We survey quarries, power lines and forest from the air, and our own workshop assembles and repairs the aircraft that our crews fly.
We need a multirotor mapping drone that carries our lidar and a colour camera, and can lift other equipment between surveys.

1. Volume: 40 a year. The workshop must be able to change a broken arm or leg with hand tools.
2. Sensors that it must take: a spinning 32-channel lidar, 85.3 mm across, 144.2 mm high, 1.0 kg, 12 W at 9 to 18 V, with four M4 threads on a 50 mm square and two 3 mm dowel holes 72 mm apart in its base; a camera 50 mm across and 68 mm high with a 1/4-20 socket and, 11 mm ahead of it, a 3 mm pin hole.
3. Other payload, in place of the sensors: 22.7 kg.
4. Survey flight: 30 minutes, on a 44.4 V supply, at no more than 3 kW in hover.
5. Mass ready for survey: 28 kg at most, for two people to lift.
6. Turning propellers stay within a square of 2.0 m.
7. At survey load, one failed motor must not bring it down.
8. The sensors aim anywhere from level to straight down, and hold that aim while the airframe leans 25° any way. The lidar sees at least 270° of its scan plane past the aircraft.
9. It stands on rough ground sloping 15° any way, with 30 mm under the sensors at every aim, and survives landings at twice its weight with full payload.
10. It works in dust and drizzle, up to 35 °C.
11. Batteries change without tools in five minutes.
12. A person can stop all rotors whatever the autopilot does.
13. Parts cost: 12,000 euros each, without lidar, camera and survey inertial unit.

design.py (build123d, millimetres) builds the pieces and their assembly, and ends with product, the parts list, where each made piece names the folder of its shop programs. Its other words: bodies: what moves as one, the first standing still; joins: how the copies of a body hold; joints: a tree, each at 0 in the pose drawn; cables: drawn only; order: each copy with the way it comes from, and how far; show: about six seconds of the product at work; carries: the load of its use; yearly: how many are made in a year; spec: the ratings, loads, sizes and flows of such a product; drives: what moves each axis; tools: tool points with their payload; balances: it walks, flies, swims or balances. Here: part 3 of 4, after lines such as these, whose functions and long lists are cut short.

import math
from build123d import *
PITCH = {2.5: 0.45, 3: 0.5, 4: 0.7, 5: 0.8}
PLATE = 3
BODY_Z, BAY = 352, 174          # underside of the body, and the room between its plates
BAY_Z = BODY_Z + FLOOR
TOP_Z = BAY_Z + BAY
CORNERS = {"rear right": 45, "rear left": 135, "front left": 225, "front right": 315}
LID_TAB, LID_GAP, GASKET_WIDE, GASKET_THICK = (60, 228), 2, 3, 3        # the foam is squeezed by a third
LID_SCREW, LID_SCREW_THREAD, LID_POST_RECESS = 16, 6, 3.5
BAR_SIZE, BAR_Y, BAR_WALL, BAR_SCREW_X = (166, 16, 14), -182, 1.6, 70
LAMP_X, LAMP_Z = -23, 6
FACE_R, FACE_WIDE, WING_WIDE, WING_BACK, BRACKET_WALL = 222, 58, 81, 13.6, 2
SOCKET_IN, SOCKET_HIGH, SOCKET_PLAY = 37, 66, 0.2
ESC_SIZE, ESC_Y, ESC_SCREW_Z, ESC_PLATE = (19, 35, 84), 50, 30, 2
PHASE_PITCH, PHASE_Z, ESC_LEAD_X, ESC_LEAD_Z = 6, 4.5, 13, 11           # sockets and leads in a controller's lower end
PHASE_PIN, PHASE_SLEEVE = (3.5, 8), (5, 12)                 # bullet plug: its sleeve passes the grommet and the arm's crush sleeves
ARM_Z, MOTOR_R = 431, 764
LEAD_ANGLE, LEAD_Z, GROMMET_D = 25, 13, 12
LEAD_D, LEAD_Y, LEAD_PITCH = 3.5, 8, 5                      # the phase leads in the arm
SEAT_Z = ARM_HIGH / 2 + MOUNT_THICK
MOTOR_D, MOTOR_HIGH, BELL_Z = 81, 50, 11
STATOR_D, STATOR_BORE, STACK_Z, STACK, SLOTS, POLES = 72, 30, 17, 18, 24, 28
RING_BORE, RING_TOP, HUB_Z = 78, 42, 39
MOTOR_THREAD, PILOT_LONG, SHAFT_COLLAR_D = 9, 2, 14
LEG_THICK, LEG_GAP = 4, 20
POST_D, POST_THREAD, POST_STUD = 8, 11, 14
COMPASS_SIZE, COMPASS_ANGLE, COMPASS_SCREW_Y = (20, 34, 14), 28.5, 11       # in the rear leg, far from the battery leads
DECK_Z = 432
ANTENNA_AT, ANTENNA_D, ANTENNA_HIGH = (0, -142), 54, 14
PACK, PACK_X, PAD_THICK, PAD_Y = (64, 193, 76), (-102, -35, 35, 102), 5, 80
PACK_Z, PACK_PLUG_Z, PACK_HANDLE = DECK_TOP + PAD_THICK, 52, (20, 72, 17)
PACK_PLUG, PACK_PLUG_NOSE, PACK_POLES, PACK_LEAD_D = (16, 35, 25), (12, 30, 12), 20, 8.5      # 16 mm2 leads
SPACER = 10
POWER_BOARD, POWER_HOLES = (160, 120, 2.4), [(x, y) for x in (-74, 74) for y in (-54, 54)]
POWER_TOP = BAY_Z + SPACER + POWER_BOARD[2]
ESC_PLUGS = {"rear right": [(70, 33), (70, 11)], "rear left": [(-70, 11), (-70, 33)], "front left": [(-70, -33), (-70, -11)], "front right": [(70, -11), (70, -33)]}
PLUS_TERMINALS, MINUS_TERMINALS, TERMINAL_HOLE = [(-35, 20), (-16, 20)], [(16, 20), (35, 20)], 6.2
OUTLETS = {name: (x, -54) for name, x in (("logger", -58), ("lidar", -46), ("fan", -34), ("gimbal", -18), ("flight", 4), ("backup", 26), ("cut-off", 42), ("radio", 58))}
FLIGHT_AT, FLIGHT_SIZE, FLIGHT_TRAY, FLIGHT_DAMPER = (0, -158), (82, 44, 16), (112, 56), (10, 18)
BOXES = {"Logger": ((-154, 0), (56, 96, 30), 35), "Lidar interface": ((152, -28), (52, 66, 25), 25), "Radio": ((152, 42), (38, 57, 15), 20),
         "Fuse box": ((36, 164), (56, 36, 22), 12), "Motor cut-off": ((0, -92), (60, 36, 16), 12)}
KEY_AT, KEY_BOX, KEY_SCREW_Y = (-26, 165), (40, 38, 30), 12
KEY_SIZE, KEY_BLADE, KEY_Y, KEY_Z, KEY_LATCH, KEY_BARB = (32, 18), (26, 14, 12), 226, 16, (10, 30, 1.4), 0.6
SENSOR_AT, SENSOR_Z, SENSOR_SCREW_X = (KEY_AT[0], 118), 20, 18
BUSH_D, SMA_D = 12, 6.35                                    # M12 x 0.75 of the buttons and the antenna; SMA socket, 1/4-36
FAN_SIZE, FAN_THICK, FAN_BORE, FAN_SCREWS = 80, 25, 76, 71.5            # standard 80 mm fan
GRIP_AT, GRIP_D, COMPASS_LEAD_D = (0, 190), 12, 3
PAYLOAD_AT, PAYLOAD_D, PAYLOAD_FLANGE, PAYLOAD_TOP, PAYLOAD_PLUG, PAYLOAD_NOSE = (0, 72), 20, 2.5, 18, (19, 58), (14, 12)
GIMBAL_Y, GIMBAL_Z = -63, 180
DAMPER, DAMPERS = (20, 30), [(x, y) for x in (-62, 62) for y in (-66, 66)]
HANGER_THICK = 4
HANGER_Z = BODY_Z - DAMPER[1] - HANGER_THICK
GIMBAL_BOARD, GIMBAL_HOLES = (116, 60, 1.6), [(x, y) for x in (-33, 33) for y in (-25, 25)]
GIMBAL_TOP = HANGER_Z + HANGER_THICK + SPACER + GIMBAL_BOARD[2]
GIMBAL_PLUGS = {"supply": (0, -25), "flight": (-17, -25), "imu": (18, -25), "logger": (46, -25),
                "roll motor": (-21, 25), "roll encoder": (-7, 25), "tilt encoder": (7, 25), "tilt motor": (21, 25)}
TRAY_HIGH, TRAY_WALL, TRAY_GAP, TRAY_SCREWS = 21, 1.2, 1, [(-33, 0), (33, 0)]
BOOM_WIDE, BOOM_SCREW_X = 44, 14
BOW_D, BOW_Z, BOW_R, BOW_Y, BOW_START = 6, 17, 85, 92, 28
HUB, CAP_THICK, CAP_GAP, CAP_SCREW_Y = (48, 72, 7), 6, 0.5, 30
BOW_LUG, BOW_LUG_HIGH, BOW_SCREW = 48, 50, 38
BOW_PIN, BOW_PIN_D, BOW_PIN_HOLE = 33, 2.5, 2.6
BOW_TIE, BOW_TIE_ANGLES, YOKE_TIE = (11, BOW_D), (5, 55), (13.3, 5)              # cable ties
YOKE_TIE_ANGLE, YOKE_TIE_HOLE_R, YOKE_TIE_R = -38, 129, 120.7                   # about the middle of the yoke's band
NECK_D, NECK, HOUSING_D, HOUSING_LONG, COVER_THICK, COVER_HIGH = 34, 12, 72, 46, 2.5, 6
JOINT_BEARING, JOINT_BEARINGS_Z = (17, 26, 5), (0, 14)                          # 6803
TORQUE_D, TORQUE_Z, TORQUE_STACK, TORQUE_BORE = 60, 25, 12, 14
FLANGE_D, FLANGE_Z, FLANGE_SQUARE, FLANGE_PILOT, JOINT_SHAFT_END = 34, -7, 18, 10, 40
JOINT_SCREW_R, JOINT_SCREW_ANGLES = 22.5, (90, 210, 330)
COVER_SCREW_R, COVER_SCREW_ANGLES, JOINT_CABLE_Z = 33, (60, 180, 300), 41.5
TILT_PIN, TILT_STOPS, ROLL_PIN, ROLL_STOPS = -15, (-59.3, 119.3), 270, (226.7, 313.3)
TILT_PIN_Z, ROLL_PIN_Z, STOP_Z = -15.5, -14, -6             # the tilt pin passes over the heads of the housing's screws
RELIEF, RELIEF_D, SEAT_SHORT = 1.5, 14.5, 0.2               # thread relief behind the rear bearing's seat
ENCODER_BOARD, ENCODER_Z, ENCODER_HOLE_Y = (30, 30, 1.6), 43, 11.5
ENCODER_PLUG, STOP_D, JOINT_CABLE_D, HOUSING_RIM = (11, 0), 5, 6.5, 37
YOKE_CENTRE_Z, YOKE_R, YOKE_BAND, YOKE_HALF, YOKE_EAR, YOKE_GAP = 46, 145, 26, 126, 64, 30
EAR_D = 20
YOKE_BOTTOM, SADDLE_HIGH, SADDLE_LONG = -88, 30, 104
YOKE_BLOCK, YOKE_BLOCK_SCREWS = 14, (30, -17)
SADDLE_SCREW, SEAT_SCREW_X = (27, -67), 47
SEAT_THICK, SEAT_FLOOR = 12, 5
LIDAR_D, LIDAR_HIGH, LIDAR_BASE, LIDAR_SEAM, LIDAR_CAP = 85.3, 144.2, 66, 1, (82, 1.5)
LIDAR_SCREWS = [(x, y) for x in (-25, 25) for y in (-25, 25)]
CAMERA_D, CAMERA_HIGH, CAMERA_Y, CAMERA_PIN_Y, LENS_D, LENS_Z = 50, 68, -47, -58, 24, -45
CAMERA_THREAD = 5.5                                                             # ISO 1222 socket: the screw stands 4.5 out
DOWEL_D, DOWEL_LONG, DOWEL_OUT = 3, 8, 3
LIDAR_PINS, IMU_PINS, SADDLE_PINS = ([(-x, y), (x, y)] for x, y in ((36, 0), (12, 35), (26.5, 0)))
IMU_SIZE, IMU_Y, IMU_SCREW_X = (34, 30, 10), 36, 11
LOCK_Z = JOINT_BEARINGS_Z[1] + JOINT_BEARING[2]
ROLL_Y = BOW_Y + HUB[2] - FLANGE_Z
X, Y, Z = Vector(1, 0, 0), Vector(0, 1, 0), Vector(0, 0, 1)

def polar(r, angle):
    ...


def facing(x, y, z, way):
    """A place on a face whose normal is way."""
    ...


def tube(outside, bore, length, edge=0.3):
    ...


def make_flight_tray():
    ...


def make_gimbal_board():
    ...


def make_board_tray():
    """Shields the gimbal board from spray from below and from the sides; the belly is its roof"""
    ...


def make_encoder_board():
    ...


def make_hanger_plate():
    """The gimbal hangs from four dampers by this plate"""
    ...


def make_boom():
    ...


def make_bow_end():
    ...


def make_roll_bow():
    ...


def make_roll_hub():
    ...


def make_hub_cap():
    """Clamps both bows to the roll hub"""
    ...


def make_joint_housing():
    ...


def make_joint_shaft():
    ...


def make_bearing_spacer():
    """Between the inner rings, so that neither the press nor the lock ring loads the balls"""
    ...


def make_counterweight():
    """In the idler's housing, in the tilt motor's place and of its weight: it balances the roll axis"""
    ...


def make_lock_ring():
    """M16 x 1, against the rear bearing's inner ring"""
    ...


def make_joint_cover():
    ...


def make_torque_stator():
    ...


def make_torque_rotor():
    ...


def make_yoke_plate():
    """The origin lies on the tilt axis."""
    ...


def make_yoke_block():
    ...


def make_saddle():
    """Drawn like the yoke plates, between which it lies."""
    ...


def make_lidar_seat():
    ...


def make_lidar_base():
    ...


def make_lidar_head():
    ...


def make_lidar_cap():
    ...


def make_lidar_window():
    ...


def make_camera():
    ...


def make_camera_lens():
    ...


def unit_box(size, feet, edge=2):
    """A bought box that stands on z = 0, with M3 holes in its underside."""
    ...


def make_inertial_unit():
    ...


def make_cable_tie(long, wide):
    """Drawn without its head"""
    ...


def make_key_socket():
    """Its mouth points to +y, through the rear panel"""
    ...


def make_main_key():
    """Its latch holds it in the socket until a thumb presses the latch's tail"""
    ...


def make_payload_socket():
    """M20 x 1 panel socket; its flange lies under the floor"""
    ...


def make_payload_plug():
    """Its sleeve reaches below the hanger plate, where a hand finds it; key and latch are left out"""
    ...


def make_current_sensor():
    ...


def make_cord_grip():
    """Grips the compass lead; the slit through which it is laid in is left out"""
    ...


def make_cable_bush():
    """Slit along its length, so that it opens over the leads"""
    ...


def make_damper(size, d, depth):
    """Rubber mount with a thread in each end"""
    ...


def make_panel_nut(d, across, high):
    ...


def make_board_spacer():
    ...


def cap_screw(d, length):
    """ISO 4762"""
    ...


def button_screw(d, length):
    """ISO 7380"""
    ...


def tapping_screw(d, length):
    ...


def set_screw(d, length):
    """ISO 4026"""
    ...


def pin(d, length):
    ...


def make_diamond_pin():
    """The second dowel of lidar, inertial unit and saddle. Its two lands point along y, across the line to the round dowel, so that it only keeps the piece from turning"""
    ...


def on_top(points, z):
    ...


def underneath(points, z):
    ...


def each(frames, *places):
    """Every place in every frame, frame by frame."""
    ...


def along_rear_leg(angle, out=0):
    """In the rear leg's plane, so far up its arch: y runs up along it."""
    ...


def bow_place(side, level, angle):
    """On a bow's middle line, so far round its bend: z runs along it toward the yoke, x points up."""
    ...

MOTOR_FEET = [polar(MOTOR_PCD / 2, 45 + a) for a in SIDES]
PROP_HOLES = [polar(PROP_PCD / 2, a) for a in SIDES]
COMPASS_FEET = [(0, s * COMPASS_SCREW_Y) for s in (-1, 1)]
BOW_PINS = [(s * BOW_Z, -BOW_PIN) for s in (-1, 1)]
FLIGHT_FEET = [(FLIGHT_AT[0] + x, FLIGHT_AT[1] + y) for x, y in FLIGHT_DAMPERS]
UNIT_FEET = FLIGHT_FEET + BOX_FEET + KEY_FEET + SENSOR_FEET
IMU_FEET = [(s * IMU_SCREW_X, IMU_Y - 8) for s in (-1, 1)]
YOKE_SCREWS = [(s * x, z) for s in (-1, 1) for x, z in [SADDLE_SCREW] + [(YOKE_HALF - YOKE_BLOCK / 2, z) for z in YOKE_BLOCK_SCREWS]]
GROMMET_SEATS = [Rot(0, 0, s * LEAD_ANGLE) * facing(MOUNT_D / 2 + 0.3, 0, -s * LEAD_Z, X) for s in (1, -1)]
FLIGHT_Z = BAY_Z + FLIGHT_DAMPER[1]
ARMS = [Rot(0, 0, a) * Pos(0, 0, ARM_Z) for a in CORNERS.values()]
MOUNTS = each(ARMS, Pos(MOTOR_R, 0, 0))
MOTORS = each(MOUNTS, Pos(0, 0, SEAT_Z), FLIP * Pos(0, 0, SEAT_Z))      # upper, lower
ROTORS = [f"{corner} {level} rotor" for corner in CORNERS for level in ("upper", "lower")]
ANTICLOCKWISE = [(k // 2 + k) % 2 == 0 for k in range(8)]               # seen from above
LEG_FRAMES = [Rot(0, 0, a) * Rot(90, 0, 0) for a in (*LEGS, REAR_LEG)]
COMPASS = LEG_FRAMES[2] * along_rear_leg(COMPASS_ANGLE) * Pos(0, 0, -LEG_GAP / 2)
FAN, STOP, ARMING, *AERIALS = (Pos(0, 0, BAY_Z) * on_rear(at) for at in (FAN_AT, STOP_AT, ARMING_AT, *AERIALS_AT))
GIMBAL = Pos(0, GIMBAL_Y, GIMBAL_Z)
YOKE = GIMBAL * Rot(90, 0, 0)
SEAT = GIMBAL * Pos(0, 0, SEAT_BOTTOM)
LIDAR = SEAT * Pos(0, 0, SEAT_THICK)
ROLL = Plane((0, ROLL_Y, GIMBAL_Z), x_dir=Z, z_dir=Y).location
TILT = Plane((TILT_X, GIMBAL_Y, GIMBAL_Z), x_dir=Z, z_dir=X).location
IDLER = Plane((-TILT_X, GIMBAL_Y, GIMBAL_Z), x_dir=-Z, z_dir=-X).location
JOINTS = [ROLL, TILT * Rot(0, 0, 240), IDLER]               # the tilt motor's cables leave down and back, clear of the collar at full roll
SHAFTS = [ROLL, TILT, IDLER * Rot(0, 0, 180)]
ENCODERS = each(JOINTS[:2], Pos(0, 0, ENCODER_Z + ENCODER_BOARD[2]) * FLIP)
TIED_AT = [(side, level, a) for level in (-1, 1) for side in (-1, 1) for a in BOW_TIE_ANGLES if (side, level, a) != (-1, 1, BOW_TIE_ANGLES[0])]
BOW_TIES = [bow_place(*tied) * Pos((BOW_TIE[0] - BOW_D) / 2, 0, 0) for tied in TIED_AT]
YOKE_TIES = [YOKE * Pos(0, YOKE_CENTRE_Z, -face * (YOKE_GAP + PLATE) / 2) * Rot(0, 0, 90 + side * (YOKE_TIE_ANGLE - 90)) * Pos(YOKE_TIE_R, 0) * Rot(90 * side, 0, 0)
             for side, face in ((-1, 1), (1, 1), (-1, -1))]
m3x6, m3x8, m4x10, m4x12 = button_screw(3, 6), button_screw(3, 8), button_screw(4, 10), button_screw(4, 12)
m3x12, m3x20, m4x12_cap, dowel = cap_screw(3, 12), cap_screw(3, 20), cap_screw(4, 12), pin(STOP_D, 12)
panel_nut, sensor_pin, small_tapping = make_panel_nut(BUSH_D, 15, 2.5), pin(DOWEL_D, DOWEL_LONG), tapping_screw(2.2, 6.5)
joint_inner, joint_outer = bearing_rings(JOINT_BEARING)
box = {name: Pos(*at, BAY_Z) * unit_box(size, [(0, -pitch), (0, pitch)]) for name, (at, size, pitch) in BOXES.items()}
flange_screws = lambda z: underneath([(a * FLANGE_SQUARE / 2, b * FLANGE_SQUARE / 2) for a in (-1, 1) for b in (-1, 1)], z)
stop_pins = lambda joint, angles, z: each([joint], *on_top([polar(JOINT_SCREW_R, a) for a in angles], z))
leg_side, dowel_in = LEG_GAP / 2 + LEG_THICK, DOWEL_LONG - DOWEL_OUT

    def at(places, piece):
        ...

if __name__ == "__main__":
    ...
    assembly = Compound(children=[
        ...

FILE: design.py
        *at(on_top(POWER_HOLES, BAY_Z) + on_top(GIMBAL_HOLES, HANGER_Z + HANGER_THICK), make_board_spacer()),  # Board spacer
        *at(on_top(POWER_HOLES, POWER_TOP) + on_top(GIMBAL_HOLES, GIMBAL_TOP), m3x6),  # Board screw
        *at(underneath(POWER_HOLES, BODY_Z) + underneath(GIMBAL_HOLES, HANGER_Z), m3x8),  # Spacer screw
        *at(on_top(FLIGHT_FEET, BAY_Z), make_damper(FLIGHT_DAMPER, 3, 4.5)),  # Flight damper
        *at(on_top(FLIGHT_FEET, FLIGHT_Z + PLATE), m3x6),  # Tray screw
        Pos(*FLIGHT_AT, FLIGHT_Z) * make_flight_tray(),  # Flight tray-1
        Pos(*FLIGHT_AT, FLIGHT_Z + PLATE) * unit_box(FLIGHT_SIZE, []),  # Flight controller-1
        box["Logger"],  # Logger-1
        box["Lidar interface"],  # Lidar interface-1
        box["Radio"],  # Radio-1
        box["Fuse box"],  # Fuse box-1
        box["Motor cut-off"],  # Motor cut-off-1
        Pos(*KEY_AT, BAY_Z) * make_key_socket(),  # Key socket-1
        Pos(KEY_AT[0], KEY_Y, BAY_Z + KEY_Z) * make_main_key(),  # Main key-1
        Pos(*SENSOR_AT, BAY_Z) * make_current_sensor(),  # Current sensor-1
        *at(underneath(UNIT_FEET, BODY_Z), m3x8),  # Unit screw
        Pos(*GRIP_AT, BAY_Z) * make_cord_grip(),  # Cord grip-1
        Pos(*PAYLOAD_AT, BODY_Z) * make_payload_socket(),  # Payload socket-1
        Pos(*PAYLOAD_AT, BAY_Z) * make_panel_nut(PAYLOAD_D, 24, 4),  # Payload nut-1
        Pos(*PAYLOAD_AT, BODY_Z - PAYLOAD_FLANGE) * make_payload_plug(),  # Payload plug-1

        *at(on_top(DAMPERS, BODY_Z - DAMPER[1]), make_damper(DAMPER, 4, 9)),  # Gimbal damper
        *at(on_top(DAMPERS, BAY_Z) + underneath(DAMPERS, HANGER_Z), m4x10),  # Damper screw
        Pos(0, 0, HANGER_Z) * make_hanger_plate(),  # Hanger plate-1
        Pos(0, 0, GIMBAL_TOP - GIMBAL_BOARD[2]) * make_gimbal_board(),  # Gimbal board-1
        Pos(0, 0, HANGER_Z + HANGER_THICK) * make_board_tray(),  # Board tray-1
        *at(underneath(TRAY_SCREWS, HANGER_Z), tapping_screw(2.9, 9.5)),  # Shield screw
        ROLL * make_boom(),  # Boom-1
        *at(on_top([(s * BOOM_SCREW_X, ROLL_Y + NECK / 2) for s in (-1, 1)], HANGER_Z + HANGER_THICK), m4x12_cap),  # Boom screw
        *at(JOINTS, make_joint_housing()),  # Joint housing
        *at(each(JOINTS, *underneath([polar(JOINT_SCREW_R, a) for a in JOINT_SCREW_ANGLES], 0)), m3x20),  # Housing screw
        *at(each(JOINTS, *[Pos(0, 0, z) for z in JOINT_BEARINGS_Z]), joint_outer),  # Joint bearing outer
        *at(each(SHAFTS, *[Pos(0, 0, z) for z in JOINT_BEARINGS_Z]), joint_inner),  # Joint bearing inner
        *at(SHAFTS, make_joint_shaft()),  # Joint shaft
        *at(each(SHAFTS, Pos(0, 0, JOINT_BEARING[2])), make_bearing_spacer()),  # Bearing spacer
        *at(each(SHAFTS, Pos(0, 0, LOCK_Z)), make_lock_ring()),  # Lock ring
        IDLER * Pos(0, 0, TORQUE_Z) * make_counterweight(),  # Counterweight-1
        *at(JOINTS[:2], make_torque_stator()),  # Torque stator
        *at(each(JOINTS[:2], facing(HOUSING_D / 2, 0, JOINT_CABLE_Z, X)), make_cable_bush()),  # Cable bush
        *at(each(SHAFTS[:2], Pos(0, 0, TORQUE_Z)), make_torque_rotor()),  # Torque rotor
        *at(each(SHAFTS[:2], Pos(0, 0, JOINT_SHAFT_END - 3)), pin(6, 3)),  # Encoder magnet
        *at(ENCODERS, make_encoder_board()),  # Encoder board
        *at(each(ENCODERS, *on_top([(0, -ENCODER_HOLE_Y), (0, ENCODER_HOLE_Y)], ENCODER_BOARD[2])), small_tapping),  # Encoder screw
        *at(JOINTS, make_joint_cover()),  # Joint cover
        *at(each(JOINTS, *on_top([polar(COVER_SCREW_R, a) for a in COVER_SCREW_ANGLES], HOUSING_LONG + COVER_THICK)), cap_screw(2.5, 6)),  # Cover screw
        ROLL * make_roll_hub(),  # Roll hub-1
        *at(each([ROLL], *flange_screws(FLANGE_Z - HUB[2])), m3x12),  # Hub screw
        ROLL * make_hub_cap(),  # Hub cap-1
        *at(each([ROLL], *underneath([(0, -CAP_SCREW_Y), (0, CAP_SCREW_Y)], FLANGE_Z - HUB[2] - CAP_GAP - CAP_THICK)), m4x12),  # Cap screw
        *at(stop_pins(ROLL, ROLL_STOPS, STOP_Z) + stop_pins(TILT, [TILT_PIN], TILT_PIN_Z) + stop_pins(ROLL, [ROLL_PIN], ROLL_PIN_Z) + stop_pins(TILT, TILT_STOPS, STOP_Z), dowel),  # Stop pin
        *at([Pos(0, 0, GIMBAL_Z + s * BOW_Z) for s in (-1, 1)], make_roll_bow()),  # Roll bow
        *at([TILT, IDLER], make_bow_end()),  # Bow end
        *at(each([TILT, IDLER], *[facing(s * BOW_LUG_HIGH / 2, -BOW_SCREW, NECK / 2, X * s) for s in (-1, 1)]), set_screw(4, 5)),  # Bow screw
        *at(each([TILT, IDLER], *on_top(BOW_PINS, 0)), tube(BOW_PIN_D + 0.04, BOW_PIN_D - 1, NECK, 0.2)),  # Bow pin
        *at(SHAFTS[1:], make_yoke_block()),  # Yoke block
        *at(each(SHAFTS[1:], *flange_screws(FLANGE_Z - YOKE_BLOCK)), m3x20),  # Block screw
        *at(each([YOKE], Pos(0, 0, -YOKE_GAP / 2 - PLATE), Pos(0, 0, YOKE_GAP / 2)), make_yoke_plate()),  # Yoke plate
        *at(each([YOKE], *underneath(YOKE_SCREWS, -YOKE_GAP / 2 - PLATE), *on_top(YOKE_SCREWS, YOKE_GAP / 2 + PLATE)), m4x10),  # Yoke screw
        YOKE * make_saddle(),  # Saddle-1
        SEAT * make_lidar_seat(),  # Lidar seat-1
        *at(each([GIMBAL], *underneath([(-SEAT_SCREW_X, 0), (SEAT_SCREW_X, 0)], YOKE_BOTTOM)), cap_screw(3, 35)),  # Seat screw
        SEAT * Pos(0, IMU_Y, 0) * Rot(0, 180, 0) * make_inertial_unit(),  # Inertial unit-1
        *at(each([SEAT], *on_top(IMU_FEET, SEAT_FLOOR)), button_screw(3, 10)),  # IMU screw
        SEAT * Pos(0, CAMERA_Y, 0) * make_camera(),  # Camera-1
        SEAT * facing(0, CAMERA_Y - CAMERA_D / 2 + 8, LENS_Z, -Y) * make_camera_lens(),  # Camera lens-1
        SEAT * Pos(0, CAMERA_Y, SEAT_FLOOR) * button_screw(6.35, 9.5),  # Camera screw-1
        SEAT * Pos(0, CAMERA_PIN_Y, -DOWEL_OUT) * sensor_pin,  # Camera pin-1
        *at(each([SEAT], *on_top(IMU_PINS[:1] + SADDLE_PINS[:1], -DOWEL_OUT), *on_top(LIDAR_PINS[:1], SEAT_THICK - dowel_in)), sensor_pin),  # Sensor pin
        *at(each([SEAT], *underneath(IMU_PINS[1:] + SADDLE_PINS[1:], dowel_in), *on_top(LIDAR_PINS[1:], SEAT_THICK - dowel_in)), make_diamond_pin()),  # Diamond pin
        LIDAR * make_lidar_base(),  # Lidar base-1
        LIDAR * make_lidar_head(),  # Lidar head-1
        LIDAR * make_lidar_cap(),  # Lidar cap-1
        LIDAR * make_lidar_window(),  # Lidar window-1
        *at(each([SEAT], *underneath(LIDAR_SCREWS, 0)), button_screw(4, 20)),  # Lidar screw
        *at(BOW_TIES, make_cable_tie(*BOW_TIE)),  # Bow tie
        *at(YOKE_TIES, make_cable_tie(*YOKE_TIE)),  # Yoke tie
    ])


# ---------------------------------------------------------------- Wiring

FRAME, ROLLING, TILTING = "airframe", "roll frame", "yoke"
BLACK, RED, GREY = "black rubber", "red rubber", "grey rubber"


def spot(place, *point):
    return tuple((place * Pos(*point)).position)


def cable(d, finish, *way, radius=None):
    """A cable along a way of corners, bent round each; a body's name holds for the corners after it."""
    body, corners = FRAME, []
    for item in way:
        if isinstance(item, str):
            body = item
        else:
            corners.append((body, Vector(item)))
    legs = [b - a for (_, a), (_, b) in zip(corners, corners[1:])]
    through = [(*corners[0], legs[0])]
    for k, (body, corner) in enumerate(corners[1:-1]):
        into, out = legs[k], legs[k + 1]
        room = min(into.length * (0.9 if k == 0 else 0.49), out.length * (0.9 if k == len(legs) - 2 else 0.49))
        back = min((radius or 5 * d) * math.tan(math.radians(into.get_angle(out)) / 2) + 1, room)
        through += [(body, corner - into.normalized() * back, into), (body, corner + out.normalized() * back, out)]
    through.append((*corners[-1], legs[-1]))
    return {"d": d, "finish": finish, "through": [[body, [round(v, 2) for v in p], [round(v, 3) for v in way.normalized()]] for body, p, way in through]}


def arm_cables():
    """For each motor three phase leads through the arm; for its controller two supply leads, and a signal lead from the motor cut-off."""
    found, esc_end = [], -ESC_SIZE[2] / 2
    phase_r, lead_r, plug_end = FACE_R - SOCKET_IN + PHASE_Z, FACE_R - SOCKET_IN + ESC_LEAD_Z, esc_end - PHASE_SLEEVE[1]
    for corner, arm, mount, reach, socket in zip(CORNERS, ARMS, MOUNTS, (76, 79, 80, 65), (6, -6, -18, 18)):
        for side, plug in zip((1, -1), ESC_PLUGS[corner]):
            tip = mount * Rot(0, 0, side * LEAD_ANGLE)
            for n in (-1, 0, 1):
                y, z, rise, (dy, dz) = side * (ESC_Y - PHASE_PITCH * n), -side * LEAD_Z - LEAD_PITCH * n, 166 + 4 * n, polar(2.2, 210 + 120 * n)
                found.append(cable(LEAD_D, BLACK, spot(arm, phase_r, y, plug_end), spot(arm, phase_r, y, plug_end - 14), spot(arm, rise, side * LEAD_Y, plug_end - 14), spot(arm, rise, side * LEAD_Y, z),
                                   spot(mount, -22, side * LEAD_Y, z), spot(tip, 17, dy, dz - side * LEAD_Z), spot(tip, reach + 3 * n, dy, dz - side * LEAD_Z),
                                   spot(tip, reach + 3 * n, -4 * n, side * (SEAT_Z + 7.3)), spot(tip, 33, -4 * n, side * (SEAT_Z + 7.3)), radius=24))
            for n, finish in ((-1, RED), (1, BLACK)):
                y, pad = side * ESC_Y + ESC_LEAD_X * n, (plug[0], plug[1] + 3.6 * n)
                found.append(cable(4, finish, spot(arm, lead_r, y, esc_end), spot(arm, lead_r, y, esc_end - 15), spot(arm, 168, y, esc_end - 15),
                                   spot(arm, 140, side * 14 + 3 * n, 2.2 * n - 20), (*pad, ARM_Z + 2.2 * n - 20), (*pad, POWER_TOP)))
            y, end = side * ESC_Y + ESC_LEAD_X, box_top("Motor cut-off", socket + 3 * side, 10)
            found.append(cable(2, GREY, spot(arm, phase_r, y, esc_end), spot(arm, phase_r, y, esc_end - 8), spot(arm, 170, y, esc_end - 8), spot(arm, 142, side * 5, -10),
                               (*end[:2], ARM_Z - 10), end))
    return found

def battery_cables():
    """Two strings of two packs in series. Each plug's upper pin is plus; a string's plus goes through its fuse, the main key and the current sensor."""
    found, d, y, data = [], PACK_LEAD_D, PACK[1] / 2 + PACK_PLUG[2], PACK_Z + PACK_PLUG_Z
    plus, minus, sensor_z = data + PACK_POLES / 2, data - PACK_POLES / 2, BAY_Z + SENSOR_Z
    (fuse_x, fuse_y), (fuse_long, _, fuse_high), _ = BOXES["Fuse box"]
    for n, s in enumerate((-1, 1)):
        outer, inner, fuse_in, x = s * PACK_X[3], s * PACK_X[2], box_top("Fuse box", 20, -9 * s), SENSOR_AT[0] + 4.5 * s
        found.append(cable(d, BLACK, (outer, y, minus), (outer, y + 30, minus), (inner, y + 30, plus), (inner, y, plus), radius=27))
        found.append(cable(d, BLACK, (inner, y, minus), (inner, y + 30, minus), (inner, y + 30, 413), *[(MINUS_TERMINALS[n][0], 100, 413)] * (s < 0),
                           (*MINUS_TERMINALS[n], 413), (*MINUS_TERMINALS[n], POWER_TOP), radius=27))
        found.append(cable(d, RED, (outer, y, plus), (outer, 168, plus), *[(-10, fuse_in[1], plus)] * (s < 0), (*fuse_in[:2], 445), fuse_in, radius=27))
        found.append(cable(d, RED, *[(end, fuse_y + 9 * s, BAY_Z + fuse_high / 2) for end in (fuse_x - fuse_long / 2, KEY_AT[0] + KEY_BOX[0] / 2)]))
        found.append(cable(d, RED, (x, KEY_AT[1] - KEY_BOX[1] / 2, sensor_z), (x, 98, sensor_z), (PLUS_TERMINALS[n][0], 72, 400), (*PLUS_TERMINALS[n], 400), (*PLUS_TERMINALS[n], POWER_TOP), radius=27))
        for pack, socket in ((outer, 34), (inner, 28)):
            aside, end = pack - s * 15, flight_top(s * socket, 16)
            found.append(cable(2, GREY, (pack, y, data), (pack, y + 15, data), (aside, y + 15, data), (aside, y + 15, 429), (*end[:2], 429), end))
    return found


def hop(d, finish, start, end, z, *between):
    """Up from one socket, across at height z and down to the other."""
    return cable(d, finish, start, (*start[:2], z), *[(*p, z) for p in between], (*end[:2], z), end)


def to_rear(d, finish, start, z, place, depth, *between):
    """Up from a socket, across at height z and into something on the rear panel."""
    return cable(d, finish, start, (*start[:2], z), *[(*p, z) for p in between], spot(place, 0, 0, -depth - 4 * d), spot(place, 0, 0, -depth))


def box_top(name, dx, dy):
    (x, y), size, _ = BOXES[name]
    return x + dx, y + dy, BAY_Z + size[2]


def flight_top(dx, dy):
    return FLIGHT_AT[0] + dx, FLIGHT_AT[1] + dy, FLIGHT_Z + PLATE + FLIGHT_SIZE[2]


def outlet(name):
    return (*OUTLETS[name], POWER_TOP)


def payload_pole(dx, dy, z=BODY_Z + PAYLOAD_TOP):
    return PAYLOAD_AT[0] + dx, PAYLOAD_AT[1] + dy, z


def body_cables():
    in_leg = lambda angle: spot(LEG_FRAMES[2] * along_rear_leg(angle, 7), 0, 0, 0)
    compass, lamp_z = flight_top(-16, 16), TOP_Z + PLATE + LAMP_Z
    return [
        hop(3, RED, outlet("flight"), flight_top(4, 16), 405),
        hop(3, RED, outlet("backup"), flight_top(14, 16), 405),
        hop(2.5, RED, outlet("cut-off"), box_top("Motor cut-off", 24, -10), 392),
        hop(3, RED, outlet("logger"), box_top("Logger", 10, -35), 398),
        hop(3, RED, outlet("lidar"), box_top("Lidar interface", -10, -25), 399, (-30, -66), (60, -66)),
        hop(3, RED, outlet("radio"), box_top("Radio", -8, -15), 392, (100, -30)),
        hop(3, RED, outlet("gimbal"), payload_pole(-4, -4), 392),
        cable(2, RED, outlet("fan"), (*OUTLETS["fan"], 424), (-8, 190, 424), spot(FAN, -8, FAN_SIZE / 2 + 18, -12), spot(FAN, -8, FAN_SIZE / 2, -12)),
        hop(4, GREY, flight_top(-4, 8), box_top("Motor cut-off", -4, -10), 410),
        hop(5, GREY, box_top("Lidar interface", 10, -15), box_top("Logger", -10, -25), 403),
        hop(2.5, GREY, flight_top(36, 4), box_top("Radio", 8, -15), 414, (60, -90)),
        hop(2.5, GREY, flight_top(-36, 4), box_top("Logger", -10, -40), 414, (-60, -90)),
        hop(2, GREY, flight_top(22, 16), box_top("Lidar interface", 10, -28), 405, (60, -96)),
        hop(2, GREY, flight_top(-22, 16), (*SENSOR_AT, BAY_Z + 2 * SENSOR_Z - 4), 417),
        hop(2.5, GREY, flight_top(-10, 16), payload_pole(1, -6), 417),
        hop(5, GREY, box_top("Lidar interface", -10, -5), payload_pole(5, 0), 400, (112, 20), (100, 62)),
        hop(5, GREY, box_top("Logger", 10, 35), payload_pole(-3, 4), 415),
        to_rear(2, GREY, flight_top(-28, 4), 426, ARMING, 19, (-24, 160)),
        to_rear(2, RED, box_top("Motor cut-off", 14, -10), 426, STOP, 19, (12, 160)),
        to_rear(2.5, BLACK, box_top("Motor cut-off", -24, -10), 395, AERIALS[0], 8, (-52, 60), (-56, 150)),
        to_rear(2.5, BLACK, box_top("Radio", 0, 20), 397, AERIALS[1], 8, (92, 112), (70, 170)),
        cable(COMPASS_LEAD_D, BLACK, compass, (*compass[:2], 423), (*GRIP_AT, 423), (*GRIP_AT, 338), *[in_leg(a) for a in (60, 50, 41, 34)], spot(COMPASS, 7, COMPASS_SIZE[1] / 2, LEG_GAP / 2)),
        cable(3, GREY, flight_top(0, -8), (FLIGHT_AT[0], FLIGHT_AT[1] - 8, 450), (*ANTENNA_AT, 490), (*ANTENNA_AT, TOP_Z + PLATE - 8)),
        cable(1.4, GREY, flight_top(LAMP_X, -18), (LAMP_X, BAR_Y + 4, 480), (LAMP_X, BAR_Y + 4, lamp_z), (LAMP_X, BAR_Y - 1, lamp_z)),
    ]


def through_tie(side, level, angle, d, aside=0):
    return [spot(bow_place(side, level, angle), (BOW_D + d) / 2, aside, t) for t in (-10, 10)]


def along_bow(side, level, d, aside=0, rise=5):
    """Through both ties of a bow."""
    first, last = BOW_TIE_ANGLES
    return [*through_tie(side, level, first, d, aside), spot(bow_place(side, level, (first + last) / 2), (BOW_D + d) / 2 + rise, aside, 0), *through_tie(side, level, last, d, aside)]


def roll_slack(x, y, out=0):
    """A loop that hangs between airframe and roll frame, above the camera's sweep."""
    return [(x, y, 276), (x, 44 + out, 262), ROLLING, (x, 44 + out, GIMBAL_Z + 54)]


def tilt_slack(n, d, ahead, high):
    """Over one of the yoke's ears, and down inside it to a tie close to the tilt axis."""
    x = math.copysign(YOKE_HALF - EAR_D - 9, YOKE_TIES[n].position.X)
    return [(x, GIMBAL_Y - ahead, GIMBAL_Z + high), TILTING, *[spot(YOKE_TIES[n], YOKE_R - YOKE_BAND - YOKE_TIE_R - d / 2 - 0.1, 0, t) for t in (-7, 7)]]


def gimbal_cables():
    """All leave by the payload plug or the gimbal board, and keep clear of collar, legs and sensors over the whole range of roll and tilt."""
    over_board, behind, y, z = GIMBAL_TOP + 13, ROLL_Y + JOINT_CABLE_Z, GIMBAL_Y, GIMBAL_Z
    tail = lambda dx, dy: payload_pole(dx, dy, BODY_Z - PAYLOAD_FLANGE - PAYLOAD_PLUG[1])
    board = lambda name, x, y: ((*GIMBAL_PLUGS[name], GIMBAL_TOP), (*GIMBAL_PLUGS[name], over_board), (x, y, over_board))
    to_plug = lambda name, d, finish, dx, dy: cable(d, finish, *board(name, 1.5 * dx, 46), (1.5 * dx, 46, 279), payload_pole(dx, dy, 279), tail(dx, dy))
    encoder = lambda joint: (spot(joint, 58, 1.6, JOINT_CABLE_Z), spot(joint, 20, 1.6, JOINT_CABLE_Z), spot(joint, ENCODER_PLUG[0], 0, ENCODER_Z))
    winding = lambda joint: (spot(joint, 54, -1.2, JOINT_CABLE_Z), spot(joint, 26, -1.2, JOINT_CABLE_Z), spot(joint, 22, -1.2, TORQUE_Z + TORQUE_STACK + 2.5))
    camera, imu = spot(SEAT, 7, CAMERA_Y + 24, -48), spot(SEAT, -IMU_SIZE[0] / 2, IMU_Y, -5)
    return [
        to_plug("flight", 2.5, GREY, -5, -3), to_plug("supply", 3, RED, -2, -5), to_plug("logger", 2, GREY, 1.5, -5),
        cable(3, BLACK, *board("roll motor", -21, 84), (-21, 84, 300), (-8, 110, 280), (-2, behind, 270), *winding(ROLL)),
        cable(2, BLACK, *board("roll encoder", -15, 86), (-15, 86, 304), (0, 110, 286), (2, behind, 276), *encoder(ROLL)),
        cable(3, BLACK, *board("tilt motor", 21, 74), *roll_slack(21, 74), (33, 78, z + 36), (33, 78, z - 12), *along_bow(1, -1, 3, -1.2), (146, 12, z - 6), (164, -4, z - 28), *winding(JOINTS[1]), radius=12),
        cable(2, BLACK, *board("tilt encoder", 16, 74), *roll_slack(16, 74), (30, 74, z + 36), (30, 74, z - 12), *along_bow(1, -1, 2, 1.4, 2), (148, 16, z - 6), (166, 0, z - 25), *encoder(JOINTS[1]), radius=12),
        cable(5, BLACK, tail(-3, 4), payload_pole(-3, 4, 272), (-34, 100, 246), (-42, 114, z + 20), (-120, 150, z + 38), (-204, 158, z + 56), (-204, 116, z + 60), (-156, 112, z + 26),
              ROLLING, (-96, 104, z + 26), through_tie(-1, 1, BOW_TIE_ANGLES[1], 5)[0], through_tie(-1, 1, BOW_TIE_ANGLES[1], 5)[1], (-134, 24, z + 36), (-100, -16, z + 74),
              *tilt_slack(2, 5, 6, 74), (-76, y - 10, z - 41), (-LIDAR_D / 2, y, z - 39), radius=16),
        cable(4, BLACK, tail(5, 2), *roll_slack(9, 74, -2), (9, 86, z + 37), (38, 92, z + 31), *along_bow(1, 1, 4), (150, 20, z + 40), (132, -20, z + 72),
              *tilt_slack(1, 4, -6, 72), (68, y + 27, z - 46), (48, y + 27, z - 76), (10, y + 27, z - 80), (7, y + 12, z - 106), camera, radius=13),
        cable(3, BLACK, *board("imu", -18, 72), *roll_slack(-18, 72), (-33, 78, z + 36), (-33, 78, z - 12), *along_bow(-1, -1, 3), (-126, 22, z - 4), (-98, -4, z + 62),
              *tilt_slack(0, 3, -8, 62), (-70, y + IMU_Y, z - 46), (-44, *imu[1:]), imu, radius=12),
    ]


# ---------------------------------------------------------------- Product

def copies(name, count, batch=0):
    """The names of the batch-th lot of count copies."""
    return [f"{name}-{batch * count + n + 1}" for n in range(count)]


def put(names, way=None, travel=40, **more):
    step = {"put": [names] if isinstance(names, str) else names, **more}
    return step if way is None else {**step, "from": [round(v, 4) for v in way], "travel": travel}


def way(place, direction=Z):
    """A direction of a place, in the product's frame."""
    return (place * Pos(direction)).position - place.position


def propeller_of(k):
    ccw = ANTICLOCKWISE[k]
    return f"Propeller {'CCW' if ccw else 'CW'}-{ANTICLOCKWISE[:k + 1].count(ccw)}"


def rotor_parts(k):
    return [f"{name}-{k + 1}" for name in ("Motor bell", "Prop adapter", "Prop clamp")] + [propeller_of(k)] + copies("Prop screw", 4, k)


def shaft_parts(k):
    return [f"Joint shaft-{k + 1}", f"Bearing spacer-{k + 1}", f"Lock ring-{k + 1}"] + copies("Joint bearing inner", 2, k) + ([f"Torque rotor-{k + 1}", f"Encoder magnet-{k + 1}"] if k < 2 else [])


def housing_parts(k):
    motor = [f"Torque stator-{k + 1}", f"Cable bush-{k + 1}", f"Encoder board-{k + 1}"] + copies("Encoder screw", 2, k) if k < 2 else ["Counterweight-1"]
    return [f"Joint housing-{k + 1}", f"Joint cover-{k + 1}"] + copies("Joint bearing outer", 2, k) + copies("Housing screw", 3, k) + copies("Cover screw", 3, k) + motor


def bearing(n):
    return [f"Joint bearing outer-{n}", f"Joint bearing inner-{n}"]


def motor_step(k):
    out, n = way(MOTORS[k]), k + 1
    return {"group": f"motor {n}", "steps": [put(f"Motor plate-{n}"), put([f"Motor base-{n}", f"Motor stator-{n}", f"Motor bell-{n}"], out, 15), put(copies("Motor screw", 4, k), -out, 20)]}


def arm_steps(c):
    across, n = way(ARMS[c], Y), c + 1
    grommets = [put(name, way(MOUNTS[c] * seat), 10) for name, seat in zip(copies("Grommet", 2, c), GROMMET_SEATS)]
    return [motor_step(2 * c), motor_step(2 * c + 1),
            {"group": f"shroud {n}", "steps": [put(f"Mount shroud-{n}"), *grommets]},
            {"group": f"arm {n}", "steps": [put(f"Arm-{n}"), put(copies("Root sleeve", 2, c), across, 35), put(copies("Tip sleeve", 2, c), Z, 60), put(f"Arm bung-{n}", way(ARMS[c], X), 15),
                                            put(f"@motor {2 * n}", -Z, 20), put(f"@shroud {n}", Z, 65), put(f"@motor {2 * n - 1}", Z, 20), put(copies("Tip bolt", 2, c), Z, 75), put(copies("Tip nut", 2, c), -Z, 15)]}]


def corner_steps(c):
    out, across, n = way(ARMS[c], X), way(ARMS[c], Y), c + 1
    return [{"group": f"bracket {n}", "steps": [put(f"Corner bracket-{n}"), put(copies("Corner cleat", 2, c), -out, 40), put(copies("Face screw", 4, c), out, 15)]},
            put(f"@bracket {n}", Z, 20), put(copies("Cleat screw", 2, c), -Z, 15),
            *arm_steps(c), put(f"@arm {n}", out, 80), put(copies("Root bolt", 2, c), across, 55), put(copies("Root nut", 2, c), -across, 15),
            {"group": f"controllers {n}", "steps": [put(f"ESC plate-{n}"), put(copies("Motor controller", 2, c), out, 15), put(copies("ESC screw", 4, c), -out, 12)]},
            put(f"@controllers {n}", -out, 30), put(copies("ESC plate screw", 2, c), -out, 12), put(copies("Phase plug", 6, c), path=[[0, 0, -10], [round(v, 2) for v in -20 * out], [0, 0, BAY]])]


def leg_steps(k, block, plates, *more):
    side = way(LEG_FRAMES[k])
    return {"group": f"leg {k + 1}", "steps": [put(plates[0]), put([block] + copies("Leg spacer", 4, k), side, 25), put(copies("Leg screw", 7, 2 * k), -side, 15), *more,
                                               *[put(pad, side, 25) for pad in copies("Foot pad", 2, k)], put(plates[1], side, 15), put(copies("Leg screw", 7, 2 * k + 1), side, 15)]}


def joint_steps(k, carrier):
    """The shaft is pressed through both inner rings and the spacer, against a tube on the rear ring."""
    rear, n, driven = way(JOINTS[k]), k + 1, k < 2
    motor = [put(f"Torque stator-{n}", rear, 30), put(f"Torque rotor-{n}", rear, 25), put(f"Encoder magnet-{n}", rear, 12), put(f"Cable bush-{n}", way(JOINTS[k], X), 10)]
    cover = {"group": f"cover {n}", "steps": [put(f"Joint cover-{n}"), put(f"Encoder board-{n}", -rear, 10), put(copies("Encoder screw", 2, k), -rear, 10)]}
    return [cover] * driven + [{"group": f"joint {n}", "steps": [
        put(f"Joint housing-{n}"), put(bearing(2 * n - 1), -rear, 10), put(f"Bearing spacer-{n}", rear, 45), put(bearing(2 * n), rear, 35), put(f"Joint shaft-{n}", -rear, 45), put(f"Lock ring-{n}", rear, 30),
        *(motor if driven else [put("Counterweight-1", rear, 25)]), put(f"@cover {n}" if driven else f"Joint cover-{n}", rear, 12), put(copies("Cover screw", 3, k), rear, 10),
        put(carrier, -rear, 25), put(copies("Housing screw", 3, k), -rear, 25)]}]


def gimbal_steps():
    return [
        {"group": "boom", "steps": [put("Boom-1"), put(copies("Stop pin", 2), -Y, 10)]},
        {"group": "bow end", "steps": [put("Bow end-1"), put(copies("Stop pin", 2, 2), -X, 10)]},
        *joint_steps(0, "@boom"), *joint_steps(1, "@bow end"), *joint_steps(2, "Bow end-2"),
        {"group": "sensors", "steps": [put("Lidar seat-1"), put(["Camera pin-1", *copies("Sensor pin", 2), *copies("Diamond pin", 2)], -Z, 10), put(["Sensor pin-3", "Diamond pin-3"], Z, 10),
                                       put("Inertial unit-1", -Z, 10), put(copies("IMU screw", 2), Z, 20), put(["Camera-1", "Camera lens-1"], -Z, 10), put("Camera screw-1", Z, 20)]},
        {"group": "roll frame", "steps": [
            put("Yoke plate-1"), put(["Saddle-1", *copies("Yoke block", 2)], -Y, 35), put(copies("Yoke screw", 6), Y, 15), put("Yoke plate-2", -Y, 10), put(copies("Yoke screw", 6, 1), -Y, 15),
            put("Stop pin-3", X, 15), put("@joint 2", X, 15), put(copies("Block screw", 4), -X, 25), put("@joint 3", -X, 15), put(copies("Block screw", 4, 1), X, 25),
            put(copies("Roll bow", 2), Y, 30), put(copies("Bow pin", 2), X, 15), put(copies("Bow pin", 2, 1), -X, 15),
            put(["Bow screw-1", "Bow screw-4"], -Z, 10), put(["Bow screw-2", "Bow screw-3"], Z, 10)]},
        {"group": "hub", "steps": [put("Roll hub-1"), put("Stop pin-4", Y, 15)]},
        {"group": "gimbal", "steps": [
            put("@joint 1"), put("@hub", -Y, 15), put(copies("Hub screw", 4), -Y, 20), put("Hanger plate-1", Z, 10), put(copies("Boom screw", 2), Z, 20),
            put(copies("Board spacer", 4, 1), Z, 10), put(copies("Spacer screw", 4, 1), -Z, 12), put("Board tray-1", Z, 15), put(copies("Shield screw", 2), -Z, 12),
            put("Gimbal board-1", Z, 20), put(copies("Board screw", 4, 1), Z, 20),
            put("@roll frame", -Y, 20), put("Hub cap-1", -Y, 15), put(copies("Cap screw", 2), -Y, 15),
            put("@sensors", path=[[0, 0, 72]]), put(copies("Seat screw", 2), -Z, 40), put(["Lidar base-1", *LIDAR_HEAD], path=[[0, 0, DOWEL_OUT + 1], [0, -100, 0]]),
            put(copies("Lidar screw", 4), -Z, 25), put(copies("Bow tie", len(BOW_TIES)) + copies("Yoke tie", 3), in_place="tied")]}]


def rear_panel_step():
    return {"group": "rear panel", "steps": [
        put("Rear panel-1"), put(["Arming button-1", "Stop button-1", *copies("Aerial", 2)], Y, 25), put(copies("Button nut", 2) + copies("Aerial nut", 2), -Y, 25),
        put("Fan-1", -Y, 15), put(copies("Fan screw", 4), Y, 40), put(copies("Fan nut", 4), -Y, 15)]}


def tapped_holes(points, d=3, depth=7, z=0, up=1):
    return [{"male": False, "d": d, "pitch": PITCH[d], "from": [x, y, z], "to": [x, y, z + up * depth]} for x, y in points]


def thread(male, d, pitch, start, end):
    return {"male": male, "d": d, "pitch": pitch, "from": [0, 0, start], "to": [0, 0, end]}


def made(name, material, finish, **more):
    return {name: {"folder": name.lower().replace(" ", "_"), "material": material, "finish": finish, **more}}


def bought(name, what, finish, grams, material="ABS", **more):
    return {name: {"bought": what, "finish": finish, "grams": grams, "material": material, **more}}


def standard(what, finish, *names):
    return {name: {"bought": what, "finish": finish} for name in names}


def box_unit(name, what, grams, finish="dark grey paint", material="aluminium 6061-T6"):
    pitch = BOXES[name][2]
    return bought(name, what, finish, grams, material, threads=tapped_holes([(0, -pitch), (0, pitch)]))


LAMINATE, ALU, STRONG_ALU, NYLON = "phenolic laminate", "aluminium 6061-T6", "aluminium 7075-T6", "PA12"
CARBON, ANODISED, BRIGHT, DARK_STEEL, DYED = "#2a211e plastic", "black anodised", "stainless steel", "blackened steel", "black plastic"
LIDAR_UNIT = "32-channel spinning lidar HDL-32E, 9 to 18 V 12 W, with its head motor"
CAMERA_UNIT = "colour machine-vision camera with lens, 12 V 3 W"
LIDAR_HEAD = ["Lidar head-1", "Lidar cap-1", "Lidar window-1"]
CROSS_RIBS, SIDE_RIBS = copies("Lid cross rib", 2), copies("Lid side rib", 2)
ROTOR_MOTOR, TORQUE_MOTOR = "brushless outrunner motor 7218, 80 rpm/V, 48 V 1700 W, balanced, 510 g", "frameless torque motor 60 x 12, 15 V, 0.35 N m/A"
TILT_RANGE, ROLL_RANGE = [-30, 120], [-30, 30]              # 30 degrees beyond level and beyond straight down, for the airframe's pitch

product = {
    "name": "Coaxial eight-rotor lidar mapping drone",
    "yearly": 40,
    "pieces": {name: piece for group in [
        *[made(n, LAMINATE, CARBON) for n in ("Bottom plate", "Top plate", "Deck", "Flight tray", "Collar wall", "Leg wall", "Leg plate", "Rear leg plate", "Yoke plate", "Arm")],
        made("Lid", LAMINATE, "#ecebee paint"), *[made(n, LAMINATE, "#ecebee plastic") for n in ("Lid cross rib", "Lid side rib")],
        *[made(n, NYLON, "#dcd8e0 paint") for n in ("Panel", "Rear panel")],
        *[made(n, NYLON, DYED) for n in ("Light bar", "Mount shroud", "Pack guide", "Joint cover", "Inlet screen", "Board tray")],
        *[made(n, ALU, ANODISED) for n in ("Corner bracket", "Corner cleat", "Motor plate", "Prop clamp", "Leg block", "Rear leg block", "Leg spacer", "Collar ring", "Collar post", "Collar block",
                                           "Hanger plate", "Boom", "Bow end", "Roll hub", "Hub cap", "Joint housing", "Yoke block", "Saddle", "Lidar seat")],
        *[made(n, ALU, "aluminium") for n in ("ESC plate", "Root sleeve", "Tip sleeve", "Prop adapter", "Bearing spacer", "Ground plane")],
        made("Deck post", ALU, "aluminium", threads=[thread(False, 4, 0.7, DECK_Z - BAY_Z, DECK_Z - BAY_Z - POST_THREAD)]),
        made("Lid post", ALU, "aluminium", threads=[thread(True, 4, 0.7, -2, -POST_STUD)]),
        made("Joint shaft", STRONG_ALU, "aluminium", threads=[thread(True, 16, 1, LOCK_Z - SEAT_SHORT + RELIEF, TORQUE_Z)]),
        made("Lock ring", "brass C360", "brass", threads=[thread(False, 16, 1, 0, 5)]),
        made("Counterweight", "stainless steel 304", BRIGHT),
        made("Roll bow", "stainless spring steel 301", DARK_STEEL),
        made("Foot pad", "rubber EPDM", BLACK), made("Pack pad", "rubber EPDM", BLACK), made("Pack cushion", "foam", GREY), made("Lid gasket", "foam", BLACK), made("Arm bung", "foam", GREY),
        *[made(n, "FR4", "green") for n in ("Power board", "Gimbal board", "Encoder board")],

        bought("Motor base", ROTOR_MOTOR, ANODISED, 70, ALU, threads=tapped_holes(MOTOR_FEET, 4, MOTOR_THREAD)),
        bought("Motor stator", ROTOR_MOTOR, "copper", 234, "copper"),
        bought("Motor bell", ROTOR_MOTOR, ANODISED, 206, "mild steel S235", threads=tapped_holes(PROP_HOLES, 3, MOTOR_HIGH - HUB_Z, MOTOR_HIGH, -1)),
        bought("Propeller CCW", "carbon propeller 34 x 11 inch, anticlockwise", "#a9a5ac paint", 140, "PA6-GF30"),
        bought("Propeller CW", "carbon propeller 34 x 11 inch, clockwise", "#a9a5ac paint", 140, "PA6-GF30"),
        bought("Motor controller", "sensorless brushless motor controller 12S 80 A, with three 3.5 mm bullet sockets and XT60 lead", ANODISED, 90, ALU, threads=tapped_holes([(0, -ESC_SCREW_Z), (0, ESC_SCREW_Z)])),
        bought("Battery pack", "semi-solid lithium polymer pack 6S 22.2 V 22 Ah, with handle, 180 A socket, and a protection board that reports cell voltages, current and its thermistor over galvanically isolated CAN", "#30343c plastic", 1960),
        bought("Pack plug", "keyed anti-spark battery plug, 180 A continuous, with three data pins for CAN and its isolated ground", "yellow plastic", 22, "PA6"),
        bought("Phase plug", "sleeved bullet plug 3.5 mm, 60 A", "yellow plastic", 1, "brass C360"),
        *[bought(name, "cable tie 2.5 x 100, weatherproof", DYED, 0.2, "PA6", flexible=True) for name in ("Bow tie", "Yoke tie")],
        bought("Strap", "hook-and-loop battery strap 25 mm", DYED, 9, "fabric", flexible=True),
        bought("Key socket", "latching anti-spark disconnect socket 60 V 300 A", "red plastic", 45, "PA6", threads=tapped_holes([(0, -KEY_SCREW_Y), (0, KEY_SCREW_Y)])),
        bought("Main key", "latching anti-spark disconnect key 60 V 300 A", "red plastic", 25, "PA6"),
        bought("Arming button", "sealed push button 12 mm, 24 V 2 A", DYED, 6, threads=[thread(True, BUSH_D, 0.75, 0, -12)]),
        bought("Stop button", "sealed latching mushroom stop button 12 mm, normally closed, 24 V 2 A", "red plastic", 10, threads=[thread(True, BUSH_D, 0.75, 0, -12)]),
        *[bought(name, "panel nut M12 x 0.75", "steel", 1.5, "brass C360", threads=[thread(False, BUSH_D, 0.75, 0, 2.5)]) for name in ("Button nut", "Antenna nut")],
        bought("Aerial", "elbow whip aerial 868 to 928 MHz on an SMA bulkhead socket", DYED, 10, threads=[thread(True, SMA_D, 0.706, 0, -8)]),
        bought("Aerial nut", "SMA panel nut 1/4-36", "brass", 0.5, "brass C360", threads=[thread(False, SMA_D, 0.706, 0, 2)]),
        bought("Payload socket", "sealed push-pull panel socket M20, 30 poles, 60 V 3 A", ANODISED, 14, ALU, threads=[thread(True, PAYLOAD_D, 1, 0, PAYLOAD_TOP)]),
        bought("Payload nut", "panel nut M20 x 1", "aluminium", 2, ALU, threads=[thread(False, PAYLOAD_D, 1, 0, 4)]),
        bought("Payload plug", "sealed push-pull latching plug with cord grip, 30 poles, 60 V 3 A", ANODISED, 24, ALU),
        bought("Fan", "fan 80 x 80 x 25, 12 V 4 W, 30 l/s, IP55", DYED, 80),
        bought("Lid screw", "captive knurled thumb screw M4 x 16", BRIGHT, 6, "stainless steel 304", threads=[thread(True, 4, 0.7, LID_SCREW_THREAD - LID_SCREW, -LID_SCREW)]),
        bought("Lid retainer", "threaded retaining washer M4 x 12 x 2", "aluminium", 0.5, ALU, threads=[thread(False, 4, 0.7, 0, LID_GAP)]),
        bought("Bow pin", "spring pin ISO 8752, 2.5 x 12", DARK_STEEL, 0.3, "spring steel"),
        bought("Diamond pin", "diamond locating pin, hardened and ground, shank 3 m6 x 5, head 2.96 x 3", "steel", 0.4, "tool steel O1"),
        bought("Current sensor", "Hall current sensor 400 A, 5 V", DYED, 25, threads=tapped_holes([(-SENSOR_SCREW_X, 0), (SENSOR_SCREW_X, 0)])),
        bought("Flight controller", "autopilot with inertial sensors, barometer and two supply inputs, 5 V 3 W", "dark grey plastic", 40),
        bought("Satellite antenna", "sealed GNSS antenna with RTK receiver, 5 V 1 W", "white plastic", 45, threads=[thread(True, BUSH_D, 0.75, 0, -8)]),
        bought("Compass", "sealed magnetometer 5 V 0.1 W", DYED, 10, threads=tapped_holes(COMPASS_FEET)),
        box_unit("Logger", "logging computer 12 V 12 W", 160),
        box_unit("Lidar interface", "lidar interface box 12 V", 70),
        box_unit("Radio", "control and telemetry radio 900 MHz, 5 V 4 W", 30),
        box_unit("Motor cut-off", "flight termination unit with its own receiver, backup cell and latching relays for eight motor signals, 5 V 1 W", 40, "red plastic", "ABS"),
        box_unit("Fuse box", "covered two-way holder with two MIDI fuses 58 V 150 A", 55, DYED, "PA6-GF30"),
        bought("Flight damper", "silicone gel mount 10 x 18, M3, 0.3 N/mm", BLACK, 2.5, "silicone", threads=tapped_holes([(0, 0)], 3, 4.5) + tapped_holes([(0, 0)], 3, 4.5, FLIGHT_DAMPER[1], -1)),
        bought("Gimbal damper", "fail-safe silicone mount 20 x 30 with captive tether, M4", BLACK, 14, "silicone", threads=tapped_holes([(0, 0)], 4, 9) + tapped_holes([(0, 0)], 4, 9, DAMPER[1], -1)),
        bought("Grommet", "grommet 9 x 12 x 3", BLACK, 0.5, "rubber"),
        bought("Cord grip", "split strain-relief grommet 3 x 12 x 4", BLACK, 1, "rubber"),
        bought("Cable bush", "split nylon cable bush 5.4 x 6.5 x 7", DYED, 0.1, "PA6"),
        bought("Board spacer", "hexagon spacer M3 x 10", "aluminium", 0.5, ALU, threads=tapped_holes([(0, 0)], 3, SPACER)),
        bought("Torque stator", TORQUE_MOTOR, "copper", 115, "copper"),
        bought("Torque rotor", TORQUE_MOTOR, "steel", 45, "mild steel S235"),
        bought("Inertial unit", "survey inertial unit with time pulse input and raw data port, 5 V 0.5 W", "red paint", 16, ALU, threads=tapped_holes([(x, y - IMU_Y) for x, y in IMU_FEET])),
        bought("Camera", CAMERA_UNIT, ANODISED, 140, ALU, threads=[thread(False, 6.35, 1.27, 0, -CAMERA_THREAD)]),
        bought("Camera lens", CAMERA_UNIT, "#3a3d5c plastic", 6, "glass"),
        bought("Camera screw", "button head screw 1/4-20 x 3/8", BRIGHT, 3.5, "stainless steel 304", threads=[thread(True, 6.35, 1.27, 0, -9.5)]),
        bought("Lidar base", LIDAR_UNIT, "#d9d6da paint", 440, ALU, threads=tapped_holes(LIDAR_SCREWS, 4, 10)),
        bought("Lidar head", LIDAR_UNIT, "#d9d6da paint", 530, ALU),
        bought("Lidar cap", LIDAR_UNIT, ANODISED, 20, ALU),
        bought("Lidar window", LIDAR_UNIT, "#1c2e1a plastic", 10, "glass"),

        standard("BEARING 6803", "steel", "Joint bearing inner", "Joint bearing outer"),
        standard("ISO7380 M3x6", BRIGHT, "Board screw", "Tray screw"),
        standard("ISO7380 M3x8", DARK_STEEL, "ESC screw", "ESC plate screw", "Spacer screw", "Unit screw"),
        standard("ISO7380 M3x8", BRIGHT, "Wall screw"),
        standard("ISO7380 M3x10", BRIGHT, "IMU screw", "Compass screw"),
        standard("ISO7380 M3x30", DARK_STEEL, "Prop screw"),
        standard("ISO7380 M3x35", BRIGHT, "Fan screw"),
        standard("ISO7380 M4x10", BRIGHT, "Face screw", "Damper screw", "Yoke screw"),
        standard("ISO7380 M4x12", BRIGHT, "Leg screw"),
        standard("ISO7380 M4x12", DARK_STEEL, "Cleat screw", "Ring screw", "Collar screw", "Post screw", "Cap screw"),
        standard("ISO7380 M4x20", DARK_STEEL, "Lidar screw"),
        standard("ISO4762 M2.5x6", DARK_STEEL, "Cover screw"),
        standard("ISO4762 M3x12", DARK_STEEL, "Hub screw"),
        standard("ISO4762 M3x20", DARK_STEEL, "Housing screw", "Block screw"),
        standard("ISO4762 M3x35", DARK_STEEL, "Seat screw"),
        standard("ISO4762 M4x12", DARK_STEEL, "Motor screw", "Boom screw"),
        standard("ISO4762 M4x70", DARK_STEEL, "Tip bolt"),
        standard("ISO4762 M5x50", DARK_STEEL, "Root bolt"),
        standard("ISO10511 M3", BRIGHT, "Fan nut"),
        standard("ISO10511 M4", DARK_STEEL, "Tip nut"),
        standard("ISO10511 M5", DARK_STEEL, "Root nut"),
        standard("ISO4026 M4x5", DARK_STEEL, "Bow screw"),
        standard("ISO2338 5x12", "steel", "Stop pin"),
        standard("ISO2338 3x8", "steel", "Camera pin", "Sensor pin"),
        standard("TAPPING 2.9x9.5", DARK_STEEL, "Bar screw", "Shield screw"),
        standard("TAPPING 2.2x6.5", BRIGHT, "Encoder screw", "Panel screw"),
        standard("MAGNET 6x3", "steel", "Encoder magnet"),              # magnetised across its diameter
        standard("LED 3", "clear", "Status lamp"),
    ] for name, piece in group.items()},
    "bodies": {
        FRAME: ["Bottom plate-1"],
        **{rotor: rotor_parts(k) for k, rotor in enumerate(ROTORS)},
        ROLLING: [*shaft_parts(0), *housing_parts(1), *housing_parts(2), "Roll hub-1", "Hub cap-1", *copies("Hub screw", 4), *copies("Cap screw", 2), *copies("Stop pin", 3, 1),
                  *copies("Roll bow", 2), *copies("Bow end", 2), *copies("Bow screw", 4), *copies("Bow pin", 4), *copies("Bow tie", len(BOW_TIES))],
        TILTING: [*shaft_parts(1), *shaft_parts(2), *copies("Yoke block", 2), *copies("Block screw", 8), *copies("Yoke plate", 2), *copies("Yoke screw", 12), "Stop pin-3", "Saddle-1",
                  "Lidar seat-1", *copies("Seat screw", 2), "Inertial unit-1", *copies("IMU screw", 2), "Camera-1", "Camera lens-1", "Camera screw-1", "Camera pin-1",
                  *copies("Sensor pin", 3), *copies("Diamond pin", 3), "Lidar base-1", *copies("Lidar screw", 4), *copies("Yoke tie", 3)],
        "lidar head": LIDAR_HEAD,
    },
    # Every screw into metal but the lid's thumb screws is set with medium thread locker, and those of the hub cap at 1 N m. Only the locker on the shafts is listed, as glue
    "joins": [
        *[join for n in range(1, 9) for join in (
            [f"Root sleeve-{n}", f"Arm-{(n + 1) // 2}", "glue"], [f"Tip sleeve-{n}", f"Arm-{(n + 1) // 2}", "glue"], [f"Grommet-{n}", f"Mount shroud-{(n + 1) // 2}", "snap"],
            [f"Inlet screen-{n}", "Bottom plate-1", "glue"])],
        *[join for n in range(1, 7) for join in (
            [f"Joint bearing outer-{n}", f"Joint housing-{(n + 1) // 2}", "press"], [f"Joint bearing inner-{n}", f"Joint shaft-{(n + 1) // 2}", "press"])],
        *[[dowel, "Lidar seat-1", "press"] for dowel in copies("Sensor pin", 3) + copies("Diamond pin", 3)],
        *[join for n in (1, 2) for join in (
            [f"Torque stator-{n}", f"Joint housing-{n}", "glue"], [f"Torque rotor-{n}", f"Joint shaft-{n}", "glue"], [f"Encoder magnet-{n}", f"Joint shaft-{n}", "glue"],
            [f"Roll bow-{n}", "Hub cap-1", "clamp"], [f"Pack pad-{n}", "Deck-1", "glue"],
            [f"Pack cushion-{n}", f"Battery pack-{n + 1}", "glue"], [f"Cable bush-{n}", f"Joint housing-{n}", "glue"])],
        *[[f"Lock ring-{n}", f"Joint shaft-{n}", "glue"] for n in range(1, 4)],
        *[[dowel, seat, "press"] for dowel, seat in zip(copies("Stop pin", 6), ("Boom-1", "Boom-1", "Yoke block-1", "Roll hub-1", "Bow end-1", "Bow end-1"))],
        *[join for n in range(1, 5) for join in ([f"Bow pin-{n}", f"Bow end-{(n + 1) // 2}", "press"], [f"Lid retainer-{n}", "Lid-1", "glue"], [f"Strap-{n}", "Deck-1", "glue"],
                                                   [f"Arm bung-{n}", f"Arm-{n}", "glue"])],
        ["Camera pin-1", "Lidar seat-1", "press"], ["Counterweight-1", "Joint housing-3", "glue"], ["Cord grip-1", "Bottom plate-1", "snap"], ["Status lamp-1", "Light bar-1", "glue"],
        ["Ground plane-1", "Top plate-1", "glue"], ["Lid gasket-1", "Top plate-1", "glue"], ["Main key-1", "Key socket-1", "snap"],
        *[[rib, "Lid-1", "glue"] for rib in CROSS_RIBS + SIDE_RIBS], *[[side, cross, "glue"] for side in SIDE_RIBS for cross in CROSS_RIBS],
        # plugs hold by their sprung contacts or latch, and pull out by hand
        *[[f"Pack plug-{n}", f"Battery pack-{n}", "press"] for n in range(1, 5)],
        *[[f"Phase plug-{n}", f"Motor controller-{(n + 2) // 3}", "press"] for n in range(1, 25)], ["Payload plug-1", "Payload socket-1", "press"],
        # the straps close by hook and loop, the ties by their ratchets
        *[[strap, pack, "tie"] for n in (0, 1) for strap in copies("Strap", 2, n) for pack in copies("Battery pack", 2, n)],
        *[[f"Bow tie-{n + 1}", f"Roll bow-{1 + (level > 0)}", "tie"] for n, (_, level, _) in enumerate(TIED_AT)],
        *[[f"Yoke tie-{n}", f"Yoke plate-{plate}", "tie"] for n, plate in ((1, 1), (2, 1), (3, 2))],
        ["Flight controller-1", "Flight tray-1", "glue"],   # double-sided foam tape
        ["Camera lens-1", "Camera-1", "glue"],              # comes fixed in the camera
    ],
    "joints": [
        *[{"name": rotor, "type": "hinge", "on": FRAME, "moves": rotor, "at": list(spot(motor, 0, 0, STACK_Z)), "axis": [0, 0, 1]} for rotor, motor in zip(ROTORS, MOTORS)],
        {"name": "roll", "type": "hinge", "on": FRAME, "moves": ROLLING, "at": list(spot(ROLL, 0, 0, 10)), "axis": [0, 1, 0], "range": ROLL_RANGE},
        {"name": "tilt", "type": "hinge", "on": ROLLING, "moves": TILTING, "at": [0, GIMBAL_Y, GIMBAL_Z], "axis": [1, 0, 0], "range": TILT_RANGE},
        {"name": "scan", "type": "hinge", "on": TILTING, "moves": "lidar head", "at": list(spot(LIDAR, 0, 0, LIDAR_BASE)), "axis": [0, 0, 1]},
    ],
    "drives": [
        # 0.119 N m/A: 25 A without end in the propeller's wash (hover takes 14 A, and 23.5 A with the full payload), 35 A at the full 10 kgf and 2,900 rpm
        *[{"joint": rotor, "by": [f"Motor stator-{k + 1}", f"Motor bell-{k + 1}"], "rated": 2.94, "peak": 4.2, "speed": 17400} for k, rotor in enumerate(ROTORS)],
        # 0.35 N m/A and 5 ohms: 1.7 A without end, 3 A at the full 15 V; the gimbal board measures each bridge's current and holds a blocked motor to 1.7 A
        *[{"joint": joint, "by": [f"Torque stator-{n}", f"Torque rotor-{n}"], "rated": 0.6, "peak": 1.05, "speed": 90} for n, joint in ((1, "roll"), (2, "tilt"))],
        {"joint": "scan", "by": ["Lidar base-1", "Lidar head-1"], "rated": 0.05, "peak": 0.1, "speed": 7200},
    ],
    # The payload hangs from the four damper screws, in place of the gimbal and its dampers.
    "tools": [{"on": "Bottom plate-1", "at": [0, 0, BODY_Z], "payload_kg": 22.7}],
    "balances": True,
